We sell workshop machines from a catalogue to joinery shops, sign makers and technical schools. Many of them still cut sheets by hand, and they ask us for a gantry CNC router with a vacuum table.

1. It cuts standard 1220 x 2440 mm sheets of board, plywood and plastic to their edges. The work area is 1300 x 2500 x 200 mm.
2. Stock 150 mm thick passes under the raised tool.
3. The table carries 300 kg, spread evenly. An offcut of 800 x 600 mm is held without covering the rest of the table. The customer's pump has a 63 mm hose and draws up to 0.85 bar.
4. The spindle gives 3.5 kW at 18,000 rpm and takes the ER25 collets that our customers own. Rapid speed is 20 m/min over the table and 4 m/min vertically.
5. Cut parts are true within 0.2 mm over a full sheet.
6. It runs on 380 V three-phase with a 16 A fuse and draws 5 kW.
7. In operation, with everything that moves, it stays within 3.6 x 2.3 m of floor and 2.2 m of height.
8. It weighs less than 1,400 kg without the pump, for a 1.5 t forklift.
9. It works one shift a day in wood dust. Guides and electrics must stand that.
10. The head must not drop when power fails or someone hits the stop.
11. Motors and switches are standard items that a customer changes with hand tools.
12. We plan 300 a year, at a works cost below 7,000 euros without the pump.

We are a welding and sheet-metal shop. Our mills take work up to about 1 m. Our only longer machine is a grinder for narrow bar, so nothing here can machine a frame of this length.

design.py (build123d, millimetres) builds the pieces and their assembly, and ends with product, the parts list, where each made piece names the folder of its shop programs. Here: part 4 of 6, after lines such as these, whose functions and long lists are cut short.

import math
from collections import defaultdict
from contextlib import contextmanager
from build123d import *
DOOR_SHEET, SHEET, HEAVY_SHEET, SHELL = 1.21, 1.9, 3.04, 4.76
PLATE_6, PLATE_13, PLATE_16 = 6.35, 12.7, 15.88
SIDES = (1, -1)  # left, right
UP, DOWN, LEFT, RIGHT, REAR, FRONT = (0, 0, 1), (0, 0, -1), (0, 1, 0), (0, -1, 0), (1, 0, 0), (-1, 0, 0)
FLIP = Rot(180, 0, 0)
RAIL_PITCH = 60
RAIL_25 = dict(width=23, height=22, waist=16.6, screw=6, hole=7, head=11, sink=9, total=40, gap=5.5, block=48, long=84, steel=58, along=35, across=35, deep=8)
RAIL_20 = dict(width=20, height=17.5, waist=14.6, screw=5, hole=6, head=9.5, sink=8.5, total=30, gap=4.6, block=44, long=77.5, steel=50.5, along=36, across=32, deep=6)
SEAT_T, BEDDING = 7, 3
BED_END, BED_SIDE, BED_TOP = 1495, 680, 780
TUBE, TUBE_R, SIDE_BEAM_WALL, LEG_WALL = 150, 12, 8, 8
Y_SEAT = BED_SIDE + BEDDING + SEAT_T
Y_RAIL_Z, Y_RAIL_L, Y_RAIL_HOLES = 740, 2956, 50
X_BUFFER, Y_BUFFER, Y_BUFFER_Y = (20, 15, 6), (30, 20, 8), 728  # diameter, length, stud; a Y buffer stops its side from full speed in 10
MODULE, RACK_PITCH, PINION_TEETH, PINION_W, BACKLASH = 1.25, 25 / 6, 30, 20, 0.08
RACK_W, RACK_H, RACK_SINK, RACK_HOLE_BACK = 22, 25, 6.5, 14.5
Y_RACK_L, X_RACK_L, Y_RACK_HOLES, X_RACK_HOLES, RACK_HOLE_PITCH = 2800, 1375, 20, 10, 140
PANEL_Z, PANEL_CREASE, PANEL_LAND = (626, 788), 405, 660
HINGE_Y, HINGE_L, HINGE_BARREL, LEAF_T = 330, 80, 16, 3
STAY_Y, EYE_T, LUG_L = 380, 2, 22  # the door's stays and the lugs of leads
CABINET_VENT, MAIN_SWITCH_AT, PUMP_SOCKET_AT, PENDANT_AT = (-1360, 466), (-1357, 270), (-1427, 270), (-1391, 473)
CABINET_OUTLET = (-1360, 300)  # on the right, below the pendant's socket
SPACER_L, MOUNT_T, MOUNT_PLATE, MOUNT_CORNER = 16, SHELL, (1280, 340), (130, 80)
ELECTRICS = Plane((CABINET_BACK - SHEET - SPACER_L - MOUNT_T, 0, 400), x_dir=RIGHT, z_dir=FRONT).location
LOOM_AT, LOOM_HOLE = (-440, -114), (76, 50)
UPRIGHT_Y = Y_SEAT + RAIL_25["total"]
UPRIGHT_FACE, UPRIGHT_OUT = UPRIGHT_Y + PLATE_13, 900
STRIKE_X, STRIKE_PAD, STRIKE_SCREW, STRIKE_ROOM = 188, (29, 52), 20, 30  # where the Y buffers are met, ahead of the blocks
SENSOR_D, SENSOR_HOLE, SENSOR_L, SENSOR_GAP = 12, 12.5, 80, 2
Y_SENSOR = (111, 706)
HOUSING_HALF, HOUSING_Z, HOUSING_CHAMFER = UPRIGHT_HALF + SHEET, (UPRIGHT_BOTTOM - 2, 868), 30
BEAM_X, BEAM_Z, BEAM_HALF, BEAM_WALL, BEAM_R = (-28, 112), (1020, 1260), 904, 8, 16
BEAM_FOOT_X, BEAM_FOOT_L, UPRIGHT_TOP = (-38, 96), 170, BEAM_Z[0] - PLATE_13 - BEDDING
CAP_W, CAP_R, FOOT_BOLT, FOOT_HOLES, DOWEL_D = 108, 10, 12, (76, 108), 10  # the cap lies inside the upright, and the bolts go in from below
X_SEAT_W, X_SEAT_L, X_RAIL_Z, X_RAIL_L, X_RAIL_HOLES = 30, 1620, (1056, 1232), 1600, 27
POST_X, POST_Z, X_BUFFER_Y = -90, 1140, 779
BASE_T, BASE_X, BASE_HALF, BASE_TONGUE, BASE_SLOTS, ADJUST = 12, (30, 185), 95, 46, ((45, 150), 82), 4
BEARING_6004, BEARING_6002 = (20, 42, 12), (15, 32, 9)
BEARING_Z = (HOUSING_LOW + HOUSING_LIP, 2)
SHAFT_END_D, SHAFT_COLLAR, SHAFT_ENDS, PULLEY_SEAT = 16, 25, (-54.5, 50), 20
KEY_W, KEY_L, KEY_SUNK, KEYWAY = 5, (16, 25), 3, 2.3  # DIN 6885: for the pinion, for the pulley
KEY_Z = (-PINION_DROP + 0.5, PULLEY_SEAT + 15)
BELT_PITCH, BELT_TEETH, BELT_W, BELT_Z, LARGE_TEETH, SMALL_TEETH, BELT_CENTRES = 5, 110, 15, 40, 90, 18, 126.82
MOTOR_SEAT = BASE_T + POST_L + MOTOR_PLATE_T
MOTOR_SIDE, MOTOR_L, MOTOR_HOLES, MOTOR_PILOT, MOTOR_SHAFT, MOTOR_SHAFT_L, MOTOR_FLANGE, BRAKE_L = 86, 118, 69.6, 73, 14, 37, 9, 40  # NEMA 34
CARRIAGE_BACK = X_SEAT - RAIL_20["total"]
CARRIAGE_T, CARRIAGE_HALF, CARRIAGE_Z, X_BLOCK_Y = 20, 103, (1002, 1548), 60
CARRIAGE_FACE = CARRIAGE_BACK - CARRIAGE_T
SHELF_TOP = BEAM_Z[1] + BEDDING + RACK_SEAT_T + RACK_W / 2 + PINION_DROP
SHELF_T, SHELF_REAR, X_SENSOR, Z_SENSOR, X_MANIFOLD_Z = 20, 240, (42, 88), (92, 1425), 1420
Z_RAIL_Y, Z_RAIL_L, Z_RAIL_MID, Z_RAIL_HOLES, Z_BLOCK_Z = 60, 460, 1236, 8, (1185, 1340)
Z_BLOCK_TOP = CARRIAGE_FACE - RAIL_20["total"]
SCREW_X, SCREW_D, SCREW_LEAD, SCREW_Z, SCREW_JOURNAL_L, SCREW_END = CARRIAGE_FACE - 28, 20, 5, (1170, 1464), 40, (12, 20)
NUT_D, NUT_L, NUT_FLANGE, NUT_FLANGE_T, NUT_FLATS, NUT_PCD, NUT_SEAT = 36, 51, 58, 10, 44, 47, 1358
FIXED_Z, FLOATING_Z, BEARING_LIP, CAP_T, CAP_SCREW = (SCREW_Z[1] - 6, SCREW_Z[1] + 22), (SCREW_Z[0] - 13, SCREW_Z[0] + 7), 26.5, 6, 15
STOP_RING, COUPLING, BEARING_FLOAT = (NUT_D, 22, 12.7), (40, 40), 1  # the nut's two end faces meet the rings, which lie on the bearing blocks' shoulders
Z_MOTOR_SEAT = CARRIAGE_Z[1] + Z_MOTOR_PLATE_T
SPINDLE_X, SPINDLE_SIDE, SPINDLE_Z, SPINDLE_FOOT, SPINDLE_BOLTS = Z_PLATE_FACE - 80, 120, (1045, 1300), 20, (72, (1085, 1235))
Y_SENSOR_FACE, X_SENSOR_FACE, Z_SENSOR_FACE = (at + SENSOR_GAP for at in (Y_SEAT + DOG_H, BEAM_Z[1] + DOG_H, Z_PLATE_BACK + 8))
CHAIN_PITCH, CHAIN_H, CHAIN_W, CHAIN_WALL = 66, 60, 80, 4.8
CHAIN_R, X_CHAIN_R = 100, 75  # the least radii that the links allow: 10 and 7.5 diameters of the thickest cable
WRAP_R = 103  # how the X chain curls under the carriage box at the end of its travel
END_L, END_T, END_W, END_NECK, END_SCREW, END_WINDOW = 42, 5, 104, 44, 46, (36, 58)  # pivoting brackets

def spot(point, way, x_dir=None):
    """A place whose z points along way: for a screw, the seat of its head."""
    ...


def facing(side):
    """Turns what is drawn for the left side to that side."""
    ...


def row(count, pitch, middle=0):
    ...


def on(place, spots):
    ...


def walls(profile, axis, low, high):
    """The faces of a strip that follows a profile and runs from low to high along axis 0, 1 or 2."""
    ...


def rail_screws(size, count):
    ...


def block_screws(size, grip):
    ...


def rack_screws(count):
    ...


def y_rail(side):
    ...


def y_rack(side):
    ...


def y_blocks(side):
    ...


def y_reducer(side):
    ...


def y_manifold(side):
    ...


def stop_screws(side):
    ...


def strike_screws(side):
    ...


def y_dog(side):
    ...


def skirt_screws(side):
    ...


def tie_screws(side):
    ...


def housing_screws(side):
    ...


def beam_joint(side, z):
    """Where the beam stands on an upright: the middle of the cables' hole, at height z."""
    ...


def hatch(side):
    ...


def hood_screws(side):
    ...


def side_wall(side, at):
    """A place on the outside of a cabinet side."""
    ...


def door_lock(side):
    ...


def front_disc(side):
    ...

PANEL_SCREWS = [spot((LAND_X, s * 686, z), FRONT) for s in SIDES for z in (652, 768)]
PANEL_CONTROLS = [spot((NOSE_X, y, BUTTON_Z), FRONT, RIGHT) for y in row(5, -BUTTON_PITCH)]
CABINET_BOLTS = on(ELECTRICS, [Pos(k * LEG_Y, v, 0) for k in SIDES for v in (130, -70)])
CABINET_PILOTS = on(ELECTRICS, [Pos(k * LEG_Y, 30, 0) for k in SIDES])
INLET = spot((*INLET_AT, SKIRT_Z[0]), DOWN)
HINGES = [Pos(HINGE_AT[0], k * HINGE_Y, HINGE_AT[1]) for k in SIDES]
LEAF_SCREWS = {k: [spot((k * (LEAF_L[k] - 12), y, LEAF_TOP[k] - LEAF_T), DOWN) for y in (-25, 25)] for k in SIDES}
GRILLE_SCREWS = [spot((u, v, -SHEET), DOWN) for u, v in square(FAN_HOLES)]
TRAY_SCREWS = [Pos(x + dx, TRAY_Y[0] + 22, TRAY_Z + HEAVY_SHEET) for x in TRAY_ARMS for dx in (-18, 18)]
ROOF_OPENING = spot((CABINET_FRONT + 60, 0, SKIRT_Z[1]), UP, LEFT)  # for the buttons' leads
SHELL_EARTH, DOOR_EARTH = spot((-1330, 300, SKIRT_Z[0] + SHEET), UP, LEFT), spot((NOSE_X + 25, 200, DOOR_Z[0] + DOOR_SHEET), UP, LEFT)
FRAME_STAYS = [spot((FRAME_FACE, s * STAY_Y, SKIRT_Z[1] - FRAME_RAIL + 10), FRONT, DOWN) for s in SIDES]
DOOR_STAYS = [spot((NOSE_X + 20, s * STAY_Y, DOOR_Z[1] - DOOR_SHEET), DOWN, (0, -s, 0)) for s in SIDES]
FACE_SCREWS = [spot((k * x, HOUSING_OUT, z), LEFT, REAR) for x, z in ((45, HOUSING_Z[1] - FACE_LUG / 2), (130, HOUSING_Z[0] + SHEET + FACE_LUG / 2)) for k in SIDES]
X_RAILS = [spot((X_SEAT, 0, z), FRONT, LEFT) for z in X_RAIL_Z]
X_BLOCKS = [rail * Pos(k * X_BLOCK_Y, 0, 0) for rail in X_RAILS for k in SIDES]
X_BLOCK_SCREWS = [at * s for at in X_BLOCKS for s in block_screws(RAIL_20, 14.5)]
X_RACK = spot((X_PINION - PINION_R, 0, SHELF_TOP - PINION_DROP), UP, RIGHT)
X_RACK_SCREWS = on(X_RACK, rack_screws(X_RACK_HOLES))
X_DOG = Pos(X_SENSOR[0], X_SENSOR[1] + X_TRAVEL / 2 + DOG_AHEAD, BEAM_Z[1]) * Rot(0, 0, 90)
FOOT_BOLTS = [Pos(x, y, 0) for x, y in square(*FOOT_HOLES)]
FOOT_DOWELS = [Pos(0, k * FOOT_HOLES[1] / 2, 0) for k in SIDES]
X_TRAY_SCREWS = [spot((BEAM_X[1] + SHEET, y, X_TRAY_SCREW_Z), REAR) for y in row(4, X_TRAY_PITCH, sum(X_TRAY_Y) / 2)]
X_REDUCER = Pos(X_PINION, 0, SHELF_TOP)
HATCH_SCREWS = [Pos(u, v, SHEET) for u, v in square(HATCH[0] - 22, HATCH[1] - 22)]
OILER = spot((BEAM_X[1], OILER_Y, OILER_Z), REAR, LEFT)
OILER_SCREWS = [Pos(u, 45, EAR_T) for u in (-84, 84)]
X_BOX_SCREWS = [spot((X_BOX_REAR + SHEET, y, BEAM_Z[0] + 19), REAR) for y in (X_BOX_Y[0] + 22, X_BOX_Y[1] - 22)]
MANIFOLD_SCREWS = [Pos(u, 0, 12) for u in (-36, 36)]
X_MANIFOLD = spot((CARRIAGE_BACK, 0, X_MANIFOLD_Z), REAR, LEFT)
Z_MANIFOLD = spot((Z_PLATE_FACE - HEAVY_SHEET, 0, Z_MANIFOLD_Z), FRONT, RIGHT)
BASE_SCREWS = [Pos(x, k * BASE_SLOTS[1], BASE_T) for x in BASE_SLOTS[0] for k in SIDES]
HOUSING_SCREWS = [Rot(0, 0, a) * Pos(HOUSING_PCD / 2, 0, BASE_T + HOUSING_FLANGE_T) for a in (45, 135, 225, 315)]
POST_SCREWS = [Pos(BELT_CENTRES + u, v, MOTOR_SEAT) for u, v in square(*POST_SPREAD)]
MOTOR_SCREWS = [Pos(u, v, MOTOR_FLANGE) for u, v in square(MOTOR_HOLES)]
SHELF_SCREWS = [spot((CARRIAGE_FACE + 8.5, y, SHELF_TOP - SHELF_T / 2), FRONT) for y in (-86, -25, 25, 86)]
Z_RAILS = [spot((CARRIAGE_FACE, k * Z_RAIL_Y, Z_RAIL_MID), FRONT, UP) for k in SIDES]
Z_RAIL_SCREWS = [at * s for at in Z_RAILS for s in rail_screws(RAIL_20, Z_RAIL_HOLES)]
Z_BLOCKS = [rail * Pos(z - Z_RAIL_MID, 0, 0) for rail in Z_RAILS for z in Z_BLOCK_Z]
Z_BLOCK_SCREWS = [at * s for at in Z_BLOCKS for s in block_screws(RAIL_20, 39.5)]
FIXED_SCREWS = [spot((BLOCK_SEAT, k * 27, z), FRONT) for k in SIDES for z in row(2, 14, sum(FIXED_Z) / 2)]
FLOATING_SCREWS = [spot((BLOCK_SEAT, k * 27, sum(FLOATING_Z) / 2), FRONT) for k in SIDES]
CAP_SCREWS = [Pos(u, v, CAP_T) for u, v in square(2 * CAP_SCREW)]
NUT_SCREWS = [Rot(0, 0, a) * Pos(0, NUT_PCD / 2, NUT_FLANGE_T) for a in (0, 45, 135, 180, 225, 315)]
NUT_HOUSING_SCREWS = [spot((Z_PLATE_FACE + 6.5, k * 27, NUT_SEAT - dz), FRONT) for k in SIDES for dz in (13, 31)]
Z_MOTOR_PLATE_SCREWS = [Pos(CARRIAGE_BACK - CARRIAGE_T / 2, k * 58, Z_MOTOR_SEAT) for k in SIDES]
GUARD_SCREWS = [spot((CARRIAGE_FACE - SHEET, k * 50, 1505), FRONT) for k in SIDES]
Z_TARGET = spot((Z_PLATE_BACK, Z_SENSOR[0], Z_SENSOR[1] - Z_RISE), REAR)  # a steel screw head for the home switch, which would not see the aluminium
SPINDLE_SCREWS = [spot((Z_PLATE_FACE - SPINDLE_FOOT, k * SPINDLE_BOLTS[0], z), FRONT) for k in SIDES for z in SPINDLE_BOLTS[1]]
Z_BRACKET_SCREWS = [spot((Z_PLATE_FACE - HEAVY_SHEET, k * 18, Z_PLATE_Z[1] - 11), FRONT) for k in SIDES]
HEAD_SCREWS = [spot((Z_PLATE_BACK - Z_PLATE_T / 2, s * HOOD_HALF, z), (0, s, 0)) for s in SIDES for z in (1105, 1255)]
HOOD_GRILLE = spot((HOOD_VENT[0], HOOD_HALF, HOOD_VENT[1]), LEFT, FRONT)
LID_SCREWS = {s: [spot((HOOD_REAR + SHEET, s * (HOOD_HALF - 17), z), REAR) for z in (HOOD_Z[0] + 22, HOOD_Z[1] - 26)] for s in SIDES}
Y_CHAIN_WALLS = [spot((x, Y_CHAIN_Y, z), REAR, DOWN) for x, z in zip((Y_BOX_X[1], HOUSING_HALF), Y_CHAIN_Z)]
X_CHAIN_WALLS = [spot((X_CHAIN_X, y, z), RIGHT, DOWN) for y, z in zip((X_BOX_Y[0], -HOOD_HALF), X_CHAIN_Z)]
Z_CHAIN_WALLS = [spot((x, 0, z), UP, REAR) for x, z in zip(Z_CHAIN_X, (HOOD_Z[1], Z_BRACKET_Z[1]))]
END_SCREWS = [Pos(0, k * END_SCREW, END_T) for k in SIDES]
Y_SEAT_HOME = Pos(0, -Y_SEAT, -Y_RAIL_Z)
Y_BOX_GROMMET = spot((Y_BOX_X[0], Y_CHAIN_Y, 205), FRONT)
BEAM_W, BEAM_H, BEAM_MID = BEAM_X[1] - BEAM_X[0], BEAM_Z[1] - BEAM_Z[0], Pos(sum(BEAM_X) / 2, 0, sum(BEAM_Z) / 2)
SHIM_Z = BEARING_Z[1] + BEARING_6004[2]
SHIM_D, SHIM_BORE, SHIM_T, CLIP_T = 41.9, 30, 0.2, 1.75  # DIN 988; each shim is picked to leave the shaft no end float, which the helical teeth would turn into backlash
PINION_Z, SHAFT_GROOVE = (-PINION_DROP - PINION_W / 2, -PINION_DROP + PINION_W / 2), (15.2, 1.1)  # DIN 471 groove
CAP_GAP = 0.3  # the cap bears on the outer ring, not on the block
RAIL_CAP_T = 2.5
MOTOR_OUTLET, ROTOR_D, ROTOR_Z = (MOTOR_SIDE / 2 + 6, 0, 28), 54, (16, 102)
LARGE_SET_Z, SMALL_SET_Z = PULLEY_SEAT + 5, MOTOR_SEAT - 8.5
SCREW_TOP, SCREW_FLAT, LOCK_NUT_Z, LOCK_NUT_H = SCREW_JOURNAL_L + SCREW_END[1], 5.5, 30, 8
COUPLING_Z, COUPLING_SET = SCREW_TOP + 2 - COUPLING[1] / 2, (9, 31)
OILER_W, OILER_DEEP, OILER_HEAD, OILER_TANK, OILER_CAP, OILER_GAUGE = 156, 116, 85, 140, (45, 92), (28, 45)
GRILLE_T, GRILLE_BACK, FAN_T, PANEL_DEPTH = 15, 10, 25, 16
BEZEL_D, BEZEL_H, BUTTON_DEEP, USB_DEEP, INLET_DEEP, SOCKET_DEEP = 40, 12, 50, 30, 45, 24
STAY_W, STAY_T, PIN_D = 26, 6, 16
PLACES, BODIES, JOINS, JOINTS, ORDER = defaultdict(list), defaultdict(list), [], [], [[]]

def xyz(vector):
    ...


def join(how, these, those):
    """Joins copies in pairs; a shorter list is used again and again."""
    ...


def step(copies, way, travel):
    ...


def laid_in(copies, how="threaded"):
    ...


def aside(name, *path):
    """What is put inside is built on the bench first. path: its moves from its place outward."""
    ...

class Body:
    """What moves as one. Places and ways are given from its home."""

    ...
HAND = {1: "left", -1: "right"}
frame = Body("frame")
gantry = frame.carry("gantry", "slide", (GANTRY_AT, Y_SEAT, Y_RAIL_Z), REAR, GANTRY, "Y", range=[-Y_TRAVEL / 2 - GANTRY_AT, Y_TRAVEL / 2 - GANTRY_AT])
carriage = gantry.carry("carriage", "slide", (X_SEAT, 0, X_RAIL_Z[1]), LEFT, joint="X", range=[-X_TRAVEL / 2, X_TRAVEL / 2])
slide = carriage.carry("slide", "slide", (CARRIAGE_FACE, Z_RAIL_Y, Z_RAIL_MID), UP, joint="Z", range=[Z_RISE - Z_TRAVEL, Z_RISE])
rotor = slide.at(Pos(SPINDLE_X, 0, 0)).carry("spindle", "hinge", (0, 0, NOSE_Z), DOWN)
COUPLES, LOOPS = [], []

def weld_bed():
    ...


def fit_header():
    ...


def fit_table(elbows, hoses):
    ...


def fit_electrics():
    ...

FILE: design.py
def fit_cabinet():
    # The cabinet is hung on two dowels in the legs and made fast by four standoffs; the mounting plate hangs on the same dowels until its screws are in.
    back = Pos(0, 0, -MOUNT_T - SPACER_L)
    join("press", frame.put("Dowel", [at * back * Pos(0, 0, -SHEET - LEG_WALL) for at in CABINET_PILOTS], travel=40), ["Front leg-2", "Front leg-1"])
    with aside("cabinet", (-400, 0, 0)):
        shell = frame.put("Cabinet shell")
        sides = frame.put("Cabinet left side", way=LEFT) + frame.put("Cabinet right side", way=RIGHT)
        join("weld", sides, shell)
        front = frame.put("Cabinet frame", way=FRONT)
        join("weld", front, sides + shell)
        frame.clinch(shell, [hinge * at for hinge in HINGES for at in LEAF_SCREWS[1]], LEAF_T + SHEET)
        frame.clinch(shell, [SHELL_EARTH], SHEET)
        frame.clinch(front, FRAME_STAYS, SHEET)
        laid_in(frame.place("Loom seal", [ELECTRICS * Pos(*LOOM_AT, 0) * back]) + frame.place("Roof seal", [ROOF_OPENING]), "opened")
        join("glue", frame.put("Door gasket", way=FRONT), front)
        frame.earth([SHELL_EARTH], (-250, 0, 0))
        frame.stay_eyes(FRAME_STAYS)
    frame.lead("Cabinet standoff", [at * back for at in CABINET_BOLTS], (-300, 0, 0))
    fit_electrics()
    frame.screws("Cap", 8, 16, CABINET_BOLTS)
    vent, isolator, out = side_wall(1, CABINET_VENT), side_wall(1, MAIN_SWITCH_AT), [(0, 0, 110), (-250, 0, 0)]
    frame.put("Grille", [vent], travel=40)
    frame.lead("Cabinet fan", [vent * Pos(0, 0, -SHEET) * FLIP], (0, -30, 0), out[1])
    frame.screws("Cap", 4, 35, [vent * at * Pos(0, 0, FAN_T) for at in GRILLE_SCREWS])
    outlet = side_wall(-1, CABINET_OUTLET)
    frame.put("Grille", [outlet], travel=40)
    frame.lead("Button screw M4x10", on(outlet, GRILLE_SCREWS), (0, 40, 0), *out)  # without thread lock, as on the carriage hood
    handle = frame.at(isolator).carry("main switch", "hinge", (0, 0, 0), UP, range=[0, 90], holds_by=["Main switch-1", "Main switch knob-1"])
    frame.fitting(50, ("Main switch", 0), at=isolator, way_out=out, handle=handle.place("Main switch knob"))
    frame.fitting(50, ("Mains inlet", 0), at=INLET, way_out=out[1:])
    frame.fitting(16, ("Pump socket", 0), at=side_wall(1, PUMP_SOCKET_AT), way_out=out)  # fewer poles, so that the pendant's plug does not fit
    frame.fitting(16, ("Control socket", 0), at=side_wall(-1, PENDANT_AT), way_out=out[1:])
    with aside("front panel", (-150, 0, 0)):
        panel = frame.put("Front panel")
        join("weld", frame.put("Panel top", [Pos(0, 0, PANEL_Z[1])]), panel)
        join("glue", frame.put("Front disc", [front_disc(s) for s in SIDES], travel=20), panel)
        for at, name in zip(PANEL_CONTROLS, ("Switch", "Switch", None, "Start", "Stop")):
            frame.fitting(22, *([(f"{name} button", 0), (f"{name} button head", BEZEL_H / 2)] if name else [("USB socket", 0)]), at=at)
    frame.screws("Button", 5, 10, PANEL_SCREWS)


def hang_door():
    # The hinges' friction only lowers the door gently; shut, the locks hold it, and open, the two stays among the cables carry it
    door = frame.carry("door", "hinge", HINGES[0].position, RIGHT, range=[0, 90], holds_by=["Hinge fixed leaf-1", "Hinge door leaf-1"], after={f"{HAND[s]} lock": 90 for s in SIDES})
    with aside("front door", (0, 0, -18), (-200, 0, 0)):
        sheet = door.put("Door")
        leaf_screws = [hinge * at for hinge in HINGES for at in LEAF_SCREWS[-1]]
        door.clinch(sheet, leaf_screws, LEAF_T + DOOR_SHEET)
        door.clinch(sheet, [DOOR_EARTH, *DOOR_STAYS], DOOR_SHEET)
        door.earth([DOOR_EARTH], (150, 0, 0))
        door.stay_eyes(DOOR_STAYS)
        for hinge in HINGES:
            step(frame.place("Hinge fixed leaf", [hinge]) + door.place("Hinge door leaf", [hinge]), DOWN, 30)
        door.screws("Button", 5, 10, leaf_screws)
        for k, s in enumerate(SIDES):
            lock = door.at(door_lock(s))
            knob = lock.carry(f"{HAND[s]} lock", "hinge", (0, 0, 0), (0, 0, s), range=[0, 90], holds_by=[f"Lock housing-{k + 1}", f"Lock knob-{k + 1}"])
            step(lock.place("Lock housing") + knob.place("Lock knob"), lock.way(UP), 80)
            lock.put("Panel nut M22", [Pos(0, 0, -DOOR_SHEET) * FLIP], travel=70)
            knob.put("Lock tongue", way=DOWN, travel=20)
    frame.screws("Button", 5, 10, [hinge * at for hinge in HINGES for at in LEAF_SCREWS[1]])


def fit_sides():
    for s, beam in zip(SIDES, ("Side beam-1", "Side beam-2")):
        frame.bed_in("Y seat bedding", "Y rail seat", [facing(s) * Y_SEAT_HOME.inverse()], [beam], (0, s, 0))
        frame.dog(y_dog(s))
        for end in ("front", "rear"):
            frame.put(f"{HAND[s].title()} {end} skirt", way=(0, s, 0))
        frame.screws("Button", 5, 10, skirt_screws(s) + tie_screws(s))
        frame.put("Y rack", [y_rack(s)])
        frame.screws("Cap", 6, 35, on(y_rack(s), rack_screws(Y_RACK_HOLES)))
        frame.put("Y rail", [y_rail(s)])
        frame.screws("Cap", 6, 35, on(y_rail(s), rail_screws(RAIL_25, Y_RAIL_HOLES)))
        gantry.put("Y block", y_blocks(s), REAR, 1200)
        frame.put("End stop", [facing(s) * Pos(k * (BED_END - PLATE_16 / 2), Y_SEAT, Y_RAIL_Z) for k in SIDES], (0, s, 0))
        frame.screws("Cap", 6, 55, stop_screws(s))
        frame.put("Y buffer", [spot((k * (BED_END - PLATE_16), s * Y_BUFFER_Y, Y_RAIL_Z), (-k, 0, 0)) for k in SIDES], travel=30)
    with aside("tray", (0, 300, 0)):
        tray = frame.put("Chain tray")
        box = frame.put("Y chain box")
        join("weld", box, tray)
        frame.clinch(box, on(Y_CHAIN_WALLS[0], END_SCREWS), END_T + SHEET)
        join("snap", frame.put("Blind grommet", [Y_BOX_GROMMET], travel=20), box)
    frame.screws("Button", 6, 12, TRAY_SCREWS)


def motor_socket(exit_way):
    """Where the plug sits on a stepper."""
    return spot(MOTOR_OUTLET, REAR, exit_way)

def fit_reducer(name, carrier, axis, rack_copy, rack_side, ratio, exit_way):
    """rack_side: where along x the rack lies. ratio: which way the pinion turns with the travel, 1 or -1. exit_way: how the motor's cable leaves."""
    shaft = carrier.carry(f"{name} pinion", "hinge", (0, 0, 0), UP)
    motor = carrier.at(Pos(BELT_CENTRES, 0, 0))
    motor_shaft = motor.carry(f"{name} motor", "hinge", (0, 0, 0), UP)
    with aside(f"{name} reducer", carrier.way((-3 * rack_side, 0, 0)), carrier.way((0, 0, 300))):
        carrier.put("Reducer plate")
        housing = carrier.put("Bearing housing", travel=50)
        carrier.screws("Cap", 5, 16, HOUSING_SCREWS)
        with aside(f"{name} shaft", carrier.way((0, 0, 100))):
            arbor = shaft.put("Pinion shaft")
            for z, way in zip(BEARING_Z, (DOWN, UP)):
                inner, outer = shaft.place("Bearing 6004 inner", [Pos(0, 0, z)]), carrier.place("Bearing 6004 outer", [Pos(0, 0, z)])
                step(inner + outer, carrier.way(way), 70)
                join("press", inner, arbor)
                join("press", outer, housing)
        carrier.put("Bearing shim", [Pos(0, 0, SHIM_Z)], travel=50)
        join("snap", laid_in(carrier.place("Bore circlip", [Pos(0, 0, SHIM_Z + SHIM_T)]), "opened"), housing)
        for key, z in zip(("Pinion key", "Pulley key"), KEY_Z):
            join("press", shaft.put(key, [Pos(SHAFT_END_D / 2 - KEY_SUNK, 0, z)], REAR, 10), arbor)
        pinion = shaft.put("Pinion", [Pos(0, 0, PINION_Z[0])], DOWN, 40)
        join("press", pinion, arbor)
        join("snap", laid_in(shaft.place("Shaft circlip 16", [Pos(0, 0, PINION_Z[0] - 1)]), "opened"), arbor)
        large = shaft.put("Large pulley", travel=40)
        shaft.screws("Set", 5, 10, [spot((0, SHAFT_END_D / 2 + 10, LARGE_SET_Z), LEFT)])
        carrier.put("Motor post", [at * Pos(0, 0, BASE_T - MOTOR_SEAT) for at in POST_SCREWS], travel=60)
        with aside(f"{name} motor", carrier.way((0, 0, 80))):
            seat = Pos(0, 0, MOTOR_SEAT)
            stator, core = motor.place("Stepper", [seat]), motor_shaft.place("Stepper rotor", [seat])
            step(stator + core, UP, 0)
            small = motor_shaft.put("Small pulley", way=DOWN, travel=50)
            motor_shaft.screws("Set", 5, 6, [spot((0, MOTOR_SHAFT / 2 + 6, SMALL_SET_Z), LEFT)])
            motor.put("Motor plate", [seat], DOWN, 60)
            motor.screws("Cap", 6, 20, on(seat, MOTOR_SCREWS))
        belt = laid_in(carrier.place("Timing belt"))
        carrier.screws("Cap", 6, 65, POST_SCREWS, washers=True)
    carrier.screws("Cap", 8, 25, BASE_SCREWS, washers=True)
    motor.put("Motor plug", [seat * motor_socket(exit_way)], travel=10)
    COUPLES.append({"follows": shaft.name, "drive": axis, "ratio": ratio * 360 / (PINION_TEETH * RACK_PITCH), "between": pinion + [rack_copy]})
    COUPLES.append({"follows": motor_shaft.name, "drive": shaft.name, "between": small + large, "belt": belt[0]})


def fit_home_switch(body, face, near, thickness):
    """face: where it senses; near: how far behind that its plate begins."""
    body.put("Home switch", [face])
    body.put("Switch nut", [face * Pos(0, 0, near + thickness), face * Pos(0, 0, near) * FLIP], travel=SENSOR_L)
    body.put("Switch plug", [face * Pos(0, 0, SENSOR_L)], travel=20)


def fit_manifold(body, at):
    body.put("Oil manifold", [at], travel=30)
    body.screws("Cap", 5, 20, on(at, MANIFOLD_SCREWS))


def fit_upright(side):
    hand, out = HAND[side].title(), (0, side, 0)
    with aside(f"{HAND[side]} upright", (0, 200 * side, 0)):
        plate = gantry.put(f"{hand} upright plate")
        shell = gantry.put(f"{hand} upright shell", way=out)
        cap = gantry.put("Upright cap", [beam_joint(side, UPRIGHT_TOP) * facing(side)], UP)
        join("weld", shell + cap + cap, plate + plate + shell)
        fit_home_switch(gantry, spot((Y_SENSOR[0], side * Y_SENSOR_FACE, Y_SENSOR[1]), out, REAR), UPRIGHT_Y - Y_SENSOR_FACE, PLATE_13)
    gantry.screws("Cap", 6, 20, [at * s for at in y_blocks(side) for s in block_screws(RAIL_25, PLATE_13)])
    for k in SIDES:
        gantry.put("Strike pad", [spot((k * STRIKE_X, side * UPRIGHT_FACE, Y_RAIL_Z), (0, 0, k * side), (k, 0, 0))], (k, 0, 0), 20)
    gantry.screws("Button", 5, 12, strike_screws(side))


def fit_drive(side):
    hand, out = HAND[side].title(), (0, side, 0)
    fit_manifold(gantry, y_manifold(side))
    fit_reducer(f"{HAND[side]} Y", gantry.at(y_reducer(side)), "Y", f"Y rack-{SIDES.index(side) + 1}", 1, -side, out)
    housing = gantry.at(facing(side))
    with aside(f"{HAND[side]} housing", (0, 300 * side, 0)):
        wrap = housing.put(f"{hand} housing wrap")
        top = housing.put("Housing top", [Pos(0, 0, HOUSING_Z[1])])
        join("weld", top + housing.put("Pulley guard", way=DOWN), wrap)
        join("weld", housing.put("Face lug", [at * Pos(0, 0, -SHEET) for at in FACE_SCREWS], travel=20), top * 2 + wrap * 2)
        if side > 0:
            gantry.clinch(wrap, on(Y_CHAIN_WALLS[1], END_SCREWS), END_T + SHEET)
    gantry.screws("Button", 5, 10, housing_screws(side))
    housing.put("Housing face", way=LEFT)
    housing.screws("Button", 5, 10, FACE_SCREWS)


def fit_beam():
    caps = ["Upright cap-1", "Upright cap-2"]
    layers = laid_in(gantry.place("Foot bedding", [beam_joint(s, UPRIGHT_TOP + BEDDING) for s in SIDES]), "poured")
    join("glue", layers, caps)
    with aside("beam", (0, 0, 100)):
        beam = gantry.put("Gantry beam", [BEAM_MID])
        for s in SIDES:
            join("weld", gantry.put("Beam end cap", [BEAM_MID * Pos(0, s * (BEAM_HALF + PLATE_6 / 2), 0)], (0, s, 0)), beam)
        join("weld", gantry.put("Beam foot", [beam_joint(s, BEAM_Z[0]) for s in SIDES], DOWN), beam)
        join("weld", gantry.put("Buffer post", [Pos(CARRIAGE_BACK - CARRIAGE_T / 2, s * (X_BUFFER_Y + PLATE_13 / 2), POST_Z) for s in SIDES], FRONT), beam)
        box = gantry.put("X chain box", way=REAR)
        join("weld", box, beam)
        gantry.clinch(box, on(X_CHAIN_WALLS[0], END_SCREWS), END_T + HEAVY_SHEET)
        gantry.clinch(box, X_BOX_SCREWS, SHEET + HEAVY_SHEET)
    under = [beam_joint(s, UPRIGHT_TOP - PLATE_16) for s in SIDES]
    gantry.put(f"Cap screw M{FOOT_BOLT}x35", [joint * at * FLIP for joint in under for at in FOOT_BOLTS], travel=200)
    for joint, cap in zip(under, caps):
        join("press", gantry.put("Dowel", on(joint, FOOT_DOWELS), DOWN, 200), [cap])
    gantry.bed_in("X rail bedding", "X rail seat", X_RAILS, beam)
    gantry.bed_in("X rack bedding", "X rack seat", [X_RACK * Pos(0, 0, -RACK_W / 2)], beam)
    gantry.dog(X_DOG)
    gantry.put("X chain tray", way=REAR)
    gantry.screws("Button", 5, 10, X_TRAY_SCREWS)
    gantry.put("X rack", [X_RACK])
    gantry.screws("Cap", 6, 35, X_RACK_SCREWS)
    for at, rail in zip(X_RAILS, gantry.put("X rail", X_RAILS)):
        gantry.screws("Cap", 5, 30, on(at, rail_screws(RAIL_20, X_RAIL_HOLES)))
        join("press", gantry.put("Rail cap", [at * Pos(x, 0, RAIL_20["height"] - RAIL_CAP_T) for x in row(X_RAIL_HOLES, RAIL_PITCH)], travel=20), [rail])
    gantry.put("Buffer", [spot((CARRIAGE_BACK - CARRIAGE_T / 2, s * X_BUFFER_Y, POST_Z), (0, -s, 0)) for s in SIDES], travel=30)
    step(gantry.place("Oiler head", [OILER]) + gantry.place("Oiler tank", [OILER]) + gantry.place("Oiler cap", [OILER * spot((OILER_CAP[0], 10, OILER_CAP[1]), LEFT)])
         + gantry.place("Oiler gauge", [OILER * Pos(*OILER_GAUGE, 66)]), REAR, 150)
    gantry.screws("Button", 6, 12, on(OILER, OILER_SCREWS))


def fit_ball_screw():
    screw_axis = carriage.at(Pos(SCREW_X, 0, 0))
    shaft, nut_side, wide = screw_axis.carry("Z screw", "hinge", (0, 0, SCREW_Z[1]), UP), slide.at(Pos(SCREW_X, 0, NUT_SEAT)), BEARING_6002[2]

    def bearing(name, z, way):
        inner, outer = shaft.place(f"{name} inner", [Pos(0, 0, z)]), screw_axis.place(f"{name} outer", [Pos(0, 0, z)])
        step(inner + outer, way, 80)
        join("press", inner, spindle)

    with aside("ball screw", (-100, 0, 0)):
        spindle, ball = shaft.place("Ball screw", [Pos(0, 0, SCREW_Z[1])]), nut_side.place("Ball nut")
        step(spindle + ball, UP, 0)
        nut_side.put("Nut housing", way=DOWN, travel=200)
        nut_side.screws("Cap", 6, 20, NUT_SCREWS)
        rings = screw_axis.put("Stop ring", [Pos(0, 0, FIXED_Z[0] - STOP_RING[2])]) + screw_axis.put("Stop ring", [Pos(0, 0, FLOATING_Z[1])], DOWN, 40)
        blocks = screw_axis.put("Fixed bearing block", [Pos(0, 0, FIXED_Z[1])])
        for k in range(2):
            bearing("Bearing 7002", SCREW_Z[1] + k * wide, UP)
        cap = Pos(0, 0, FIXED_Z[1] + CAP_GAP)
        screw_axis.put("Bearing cap", [cap], travel=60)
        screw_axis.screws("Cap", 4, 16, on(cap, CAP_SCREWS))
        shaft.put("Bearing spacer", [Pos(0, 0, SCREW_Z[1] + 2 * wide)], travel=60)
        shaft.put("Bearing lock nut", [Pos(0, 0, SCREW_Z[1] + LOCK_NUT_Z)], travel=40)
        blocks += screw_axis.put("Floating bearing block", [Pos(0, 0, FLOATING_Z[0]) * FLIP], DOWN, 40)
        bearing("Bearing 6002", SCREW_Z[0] - wide, DOWN)
        join("snap", laid_in(shaft.place("Shaft circlip 15", [Pos(0, 0, SCREW_Z[0] - wide - 1)]), "opened"), spindle)
        join("glue", rings, blocks)
    carriage.screws("Cap", 6, 60, FIXED_SCREWS + FLOATING_SCREWS)
    low, seat = SCREW_Z[1] + COUPLING_Z, Pos(0, 0, Z_MOTOR_SEAT)
    shaft.put("Coupling", [Pos(0, 0, low)])
    shaft.screws("Set", 5, 12, [spot((0, SCREW_FLAT + 12, low + COUPLING_SET[0]), LEFT)])
    screw_axis.put("Z motor plate", [seat])
    carriage.screws("Cap", 8, 30, Z_MOTOR_PLATE_SCREWS)
    step(screw_axis.place("Z stepper", [seat]) + shaft.place("Z stepper rotor", [seat]), UP, 100)
    screw_axis.screws("Cap", 6, 20, on(seat, MOTOR_SCREWS))
    screw_axis.put("Motor plug", [seat * motor_socket(RIGHT)], travel=10)
    shaft.screws("Set", 5, 12, [spot((0, MOTOR_SHAFT / 2 + 12, low + COUPLING_SET[1]), LEFT)])
    carriage.put("Coupling guard", way=FRONT)
    carriage.screws("Button", 5, 10, GUARD_SCREWS)
    COUPLES.append({"follows": "Z screw", "drive": "Z", "ratio": -360 / SCREW_LEAD, "between": spindle + ball, "unit": True})


def fit_carriage():
    carriage.put("X block", X_BLOCKS, LEFT, 1000)
    carriage.put("Carriage plate", way=FRONT)
    carriage.screws("Cap", 5, 20, X_BLOCK_SCREWS)
    with aside("shelf", (0, 0, 300)):
        carriage.put("Shelf")
        fit_home_switch(carriage, Pos(*X_SENSOR, X_SENSOR_FACE), SHELF_TOP - SHELF_T - X_SENSOR_FACE, SHELF_T)
    carriage.screws("Cap", 8, 30, SHELF_SCREWS)
    fit_home_switch(carriage, spot((Z_SENSOR_FACE, *Z_SENSOR), REAR, UP), CARRIAGE_FACE - Z_SENSOR_FACE, CARRIAGE_T)
    fit_manifold(carriage, X_MANIFOLD)
    fit_reducer("X", carriage.at(X_REDUCER), "X", "X rack-1", -1, 1, UP)
    carriage.put("Z rail", Z_RAILS)
    carriage.screws("Cap", 5, 20, Z_RAIL_SCREWS)
    slide.put("Z block", Z_BLOCKS, UP, 450)
    fit_ball_screw()
    slide.put("Riser", [spot((Z_BLOCK_TOP, k * Z_RAIL_Y, sum(Z_BLOCK_Z) / 2), FRONT, UP) for k in SIDES])
    with aside("Z plate", (-100, 0, 0)):
        slide.put("Z plate")
        slide.screws("Cap", 8, 25, [Z_TARGET], lock=True)
    slide.screws("Cap", 5, 45, Z_BLOCK_SCREWS)
    slide.screws("Cap", 6, 30, NUT_HOUSING_SCREWS)
    with aside("Z chain bracket", (-100, 0, 0)):
        bracket = slide.put("Z chain bracket")
        slide.clinch(bracket, on(Z_CHAIN_WALLS[1], END_SCREWS), END_T + HEAVY_SHEET)
        slide.clinch(bracket, on(Z_MANIFOLD, MANIFOLD_SCREWS), 12 + HEAVY_SHEET)
        fit_manifold(slide, Z_MANIFOLD)
    slide.screws("Cap", 5, 16, Z_BRACKET_SCREWS)
    step(slide.place("Spindle", [Pos(SPINDLE_X, 0, 0)]) + rotor.place("Spindle rotor"), FRONT, 200)
    slide.screws("Cap", 8, 40, SPINDLE_SCREWS)
    jaws = rotor.put("Collet", way=DOWN, travel=50)
    rotor.put("Collet nut", way=DOWN, travel=40)
    join("clamp", rotor.put("Cutter", way=DOWN, travel=60), jaws)


def close_covers():
    with aside("carriage box", (0, 0, 450)):
        hood = carriage.put("Carriage hood")
        wall = carriage.put("Carriage side", way=RIGHT)
        join("weld", wall, hood)
        carriage.clinch(hood, on(Z_CHAIN_WALLS[0], END_SCREWS), END_T + SHEET)
        carriage.clinch(wall, on(X_CHAIN_WALLS[1], END_SCREWS), END_T + SHEET)
        for s, sheet in zip(SIDES, (hood, wall)):
            carriage.clinch(sheet, LID_SCREWS[s], 2 * SHEET)
        carriage.put("Grille", [HOOD_GRILLE], travel=40)
        carriage.screws("Button", 4, 10, on(HOOD_GRILLE, GRILLE_SCREWS), lock=False)  # thread lock would crack the ABS
    carriage.screws("Button", 5, 10, hood_screws(1) + hood_screws(-1))
    for chain in CHAINS:
        chain.fit()
    carriage.put("Carriage lid", way=REAR)
    carriage.screws("Button", 5, 10, LID_SCREWS[1] + LID_SCREWS[-1])
    slide.put("Head cover", way=FRONT, travel=300)
    slide.screws("Button", 5, 10, HEAD_SCREWS)
    gantry.put("X chain box cover", way=REAR, travel=150)
    gantry.screws("Button", 5, 10, X_BOX_SCREWS)
    cover = gantry.put("Cable hatch", [hatch(1)])
    gantry.put("Hatch", [hatch(-1)])
    gantry.screws("Button", 5, 10, [hatch(s) * at for s in SIDES for at in HATCH_SCREWS])
    join("snap", gantry.put("Blind grommet", [hatch(1) * Pos(0, 0, SHEET)], travel=20), cover)


class Chain:
    """A cable chain that leaves both its walls the same way and lies in a U between them."""

    def __init__(self, name, kind, count, least, free, fixed, moving, walls):
        """least: the radius at which the links of its kind stop."""
        self.name, self.kind, self.count, self.least, self.free = name, kind, count, least, free
        self.ends = [body.at(wall) for body, wall in zip((fixed, moving), walls)]
        self.start, last = (end.point(0, 0, END_L) for end in self.ends)
        self.out = self.ends[0].way(UP)
        self.ahead = (last - self.start).dot(self.out)
        self.span = (last - self.start - self.out * self.ahead).length
        self.across = (last - self.start - self.out * self.ahead).normalized()
        self.pins = [self.start + self.out * u + self.across * v for u, v in self.lie(self.ahead)]
        self.bends = self.bends_at(0)

    def lie(self, ahead):
        """Its pins, out from the first and across, when the last lies so far ahead. Towards the ends of the travel the loop opens, and bends more tightly at the leading bracket."""
        if ahead < 0:
            return [(u + ahead, self.span - v) for u, v in self.loop(-ahead, self.least)[::-1]]
        return self.loop(ahead, max(self.least, WRAP_R))

    def loop(self, ahead, tight):
        radius, spare = self.span / 2, self.span / 2 - tight

        def walk(overhang):
            """The pins along a loop that stands so far beyond the last one, and how much of its length is left over."""
            turn, beyond = math.pi + min(overhang, 0) / spare, max(overhang, 0)
            kink = (1 - turn / math.pi) * math.asin(CHAIN_PITCH / (2 * self.least))  # what the last pin turns beyond the arc
            slant = (radius * (1 + math.cos(turn)) - tight * (math.cos(turn) + math.cos(kink))) / math.sin(turn)
            first = ahead + beyond - spare * math.sin(turn) - slant * math.cos(turn) - tight * math.sin(kink)
            runs = [(first, 0), (radius * turn, 1 / radius), (slant, 0), (tight * (math.pi - turn - kink), 1 / tight)]

            def path(s):
                u = v = heading = 0
                for length, curve in (*runs, (s, 0)):
                    length = min(length, s)
                    half = length * curve / 2
                    chord = 2 * math.sin(half) / curve if curve else length
                    u, v, heading, s = u + chord * math.cos(heading + half), v + chord * math.sin(heading + half), heading + 2 * half, s - length
                return u, v
            s, pins = 0, [(0, 0)]
            for _ in range(self.count):
                for _ in range(8):
                    s += CHAIN_PITCH - math.dist(path(s), pins[-1])
                pins.append(path(s))
            return pins, sum(length for length, _ in runs) + beyond - s

        low, high = -0.88 * math.pi * spare, self.count * CHAIN_PITCH
        while high - low > 1e-6:
            middle = (low + high) / 2
            low, high = (middle, high) if walk(middle)[1] < 0 else (low, middle)
        return walk(low)[0]

    def bends_at(self, moved):
        """The angle at each link's first pin, once the moving end has gone so far out."""
        pins = self.lie(self.ahead + moved)
        headings = [0] + [math.degrees(math.atan2(abs(b[1] - a[1]), b[0] - a[0])) for a, b in zip(pins, pins[1:])]
        return [b - a for a, b in zip(headings, headings[1:])]

    def fit(self):
        axis, body = self.across.cross(self.out), Body(self.ends[0].name)
        for end, piece in zip(self.ends, ("fixed end", "moving end")):
            end.put(f"{self.kind} {piece}", [spot((0, 0, 0), FRONT, UP)], UP, 30)
            end.screws("Button", 5, 10, END_SCREWS)
        for k, (a, b, bend) in enumerate(zip(self.pins, self.pins[1:], self.bends)):
            along, stop = (b - a).normalized(), 2 * math.degrees(math.asin(CHAIN_PITCH / (2 * self.least)))
            body = Body(body.name).carry(f"{self.name} link {k + 1}", "hinge", a, axis * -1, spot(a, along.cross(axis), along), limp=True, range=[round(-0.5 - bend, 2), round(stop - bend, 2)])
            copies = body.place(f"{self.kind} link") + body.place(f"{self.kind} stay", [Pos(CHAIN_PITCH / 2, 0, s * (CHAIN_H - STAY_T) / 2) for s in SIDES])
            ORDER[-1].append({"put": copies, "in_place": "threaded"})  # the links come snapped together, and the stays close over the cables
        LOOPS.append({"between": [body.name, self.ends[1].name], "at": xyz(self.pins[-1]), "axis": xyz(axis)})

    def pose(self, moved):
        """The angles of its links; the two free ones, which lie in the loop, follow."""
        return {f"{self.name} link {k + 1}": round(new - old, 3) for k, (new, old) in enumerate(zip(self.bends_at(moved), self.bends)) if k + 1 not in self.free}

    def way(self):
        """The corners of the way that cables take through it."""
        return [*zip([*(f"{self.name} link {k + 1}" for k in range(self.count)), self.ends[1].name], self.pins)]


# Each chain has links of one kind. Y and X hang wider than their least radius, which lets the loop open as far as both ends of the travel.
CHAINS = [Chain("Y chain", "Chain", 29, CHAIN_R, (15, 21), frame, gantry, Y_CHAIN_WALLS),
          Chain("X chain", "X chain", 14, X_CHAIN_R, (6, 9), gantry, carriage, X_CHAIN_WALLS),
          Chain("Z chain", "Chain", 10, CHAIN_R, (4, 6), carriage, slide, Z_CHAIN_WALLS)]


def build():
    weld_bed()
    fit_cabinet()
    hang_door()
    fit_table(*fit_header())
    fit_sides()
    for side in SIDES:
        fit_upright(side)
    fit_beam()
    for side in SIDES:
        fit_drive(side)
    fit_carriage()
    close_covers()


def placed(name, piece):
    return [at * piece for at in PLACES[name]]


# ================================================================ cables
# A way is a list of corners, each with the body that carries the run which starts there.
def corners(body, *points):
    return [(body.name, body.point(point)) for point in points]


def in_lane(way, lane):
    """The way of one cable of a bundle. lane: its place in the bundle, which turns with every corner."""
    points, shifted = [point for _, point in way], []
    runs = [(b - a).normalized() for a, b in zip(points, points[1:])]
    for (body, point), before, after in zip(way, runs[:1] + runs, runs + runs[-1:]):
        mitre = (before + after).normalized()
        shifted.append((body, point + lane - before * (lane.dot(mitre) / before.dot(mitre))))
        lane = lane - mitre * (2 * lane.dot(mitre))
    return shifted


def cable(d, way, finish="black rubber", radius=None):
    points = [point for _, point in way]
    runs = [b - a for a, b in zip(points, points[1:])]
    half_turns = [0, *(math.tan(math.radians(a.get_angle(b)) / 2) for a, b in zip(runs, runs[1:])), 0]
    through = []
    for k, run in enumerate(runs):
        (body, start), along = way[k], run.normalized()
        first, last = ((radius or 3.3 * d) * half_turns[i] for i in (k, k + 1))
        stations = [run.length / 2] if " link " in body else [first, run.length - last] if first + last + 1 < run.length else [run.length * first / (first + last)]
        through += [[body, [round(v, 2) for v in start + along * s], xyz(along)] for s in stations]
    return {"d": d, "finish": finish, "through": through}


def from_lug(body, at):
    return corners(body.at(at), (LUG_L, 0, 3.5), (LUG_L + 30, 0, 3.5))


EARTH_LEAD = "#7cb518 plastic"
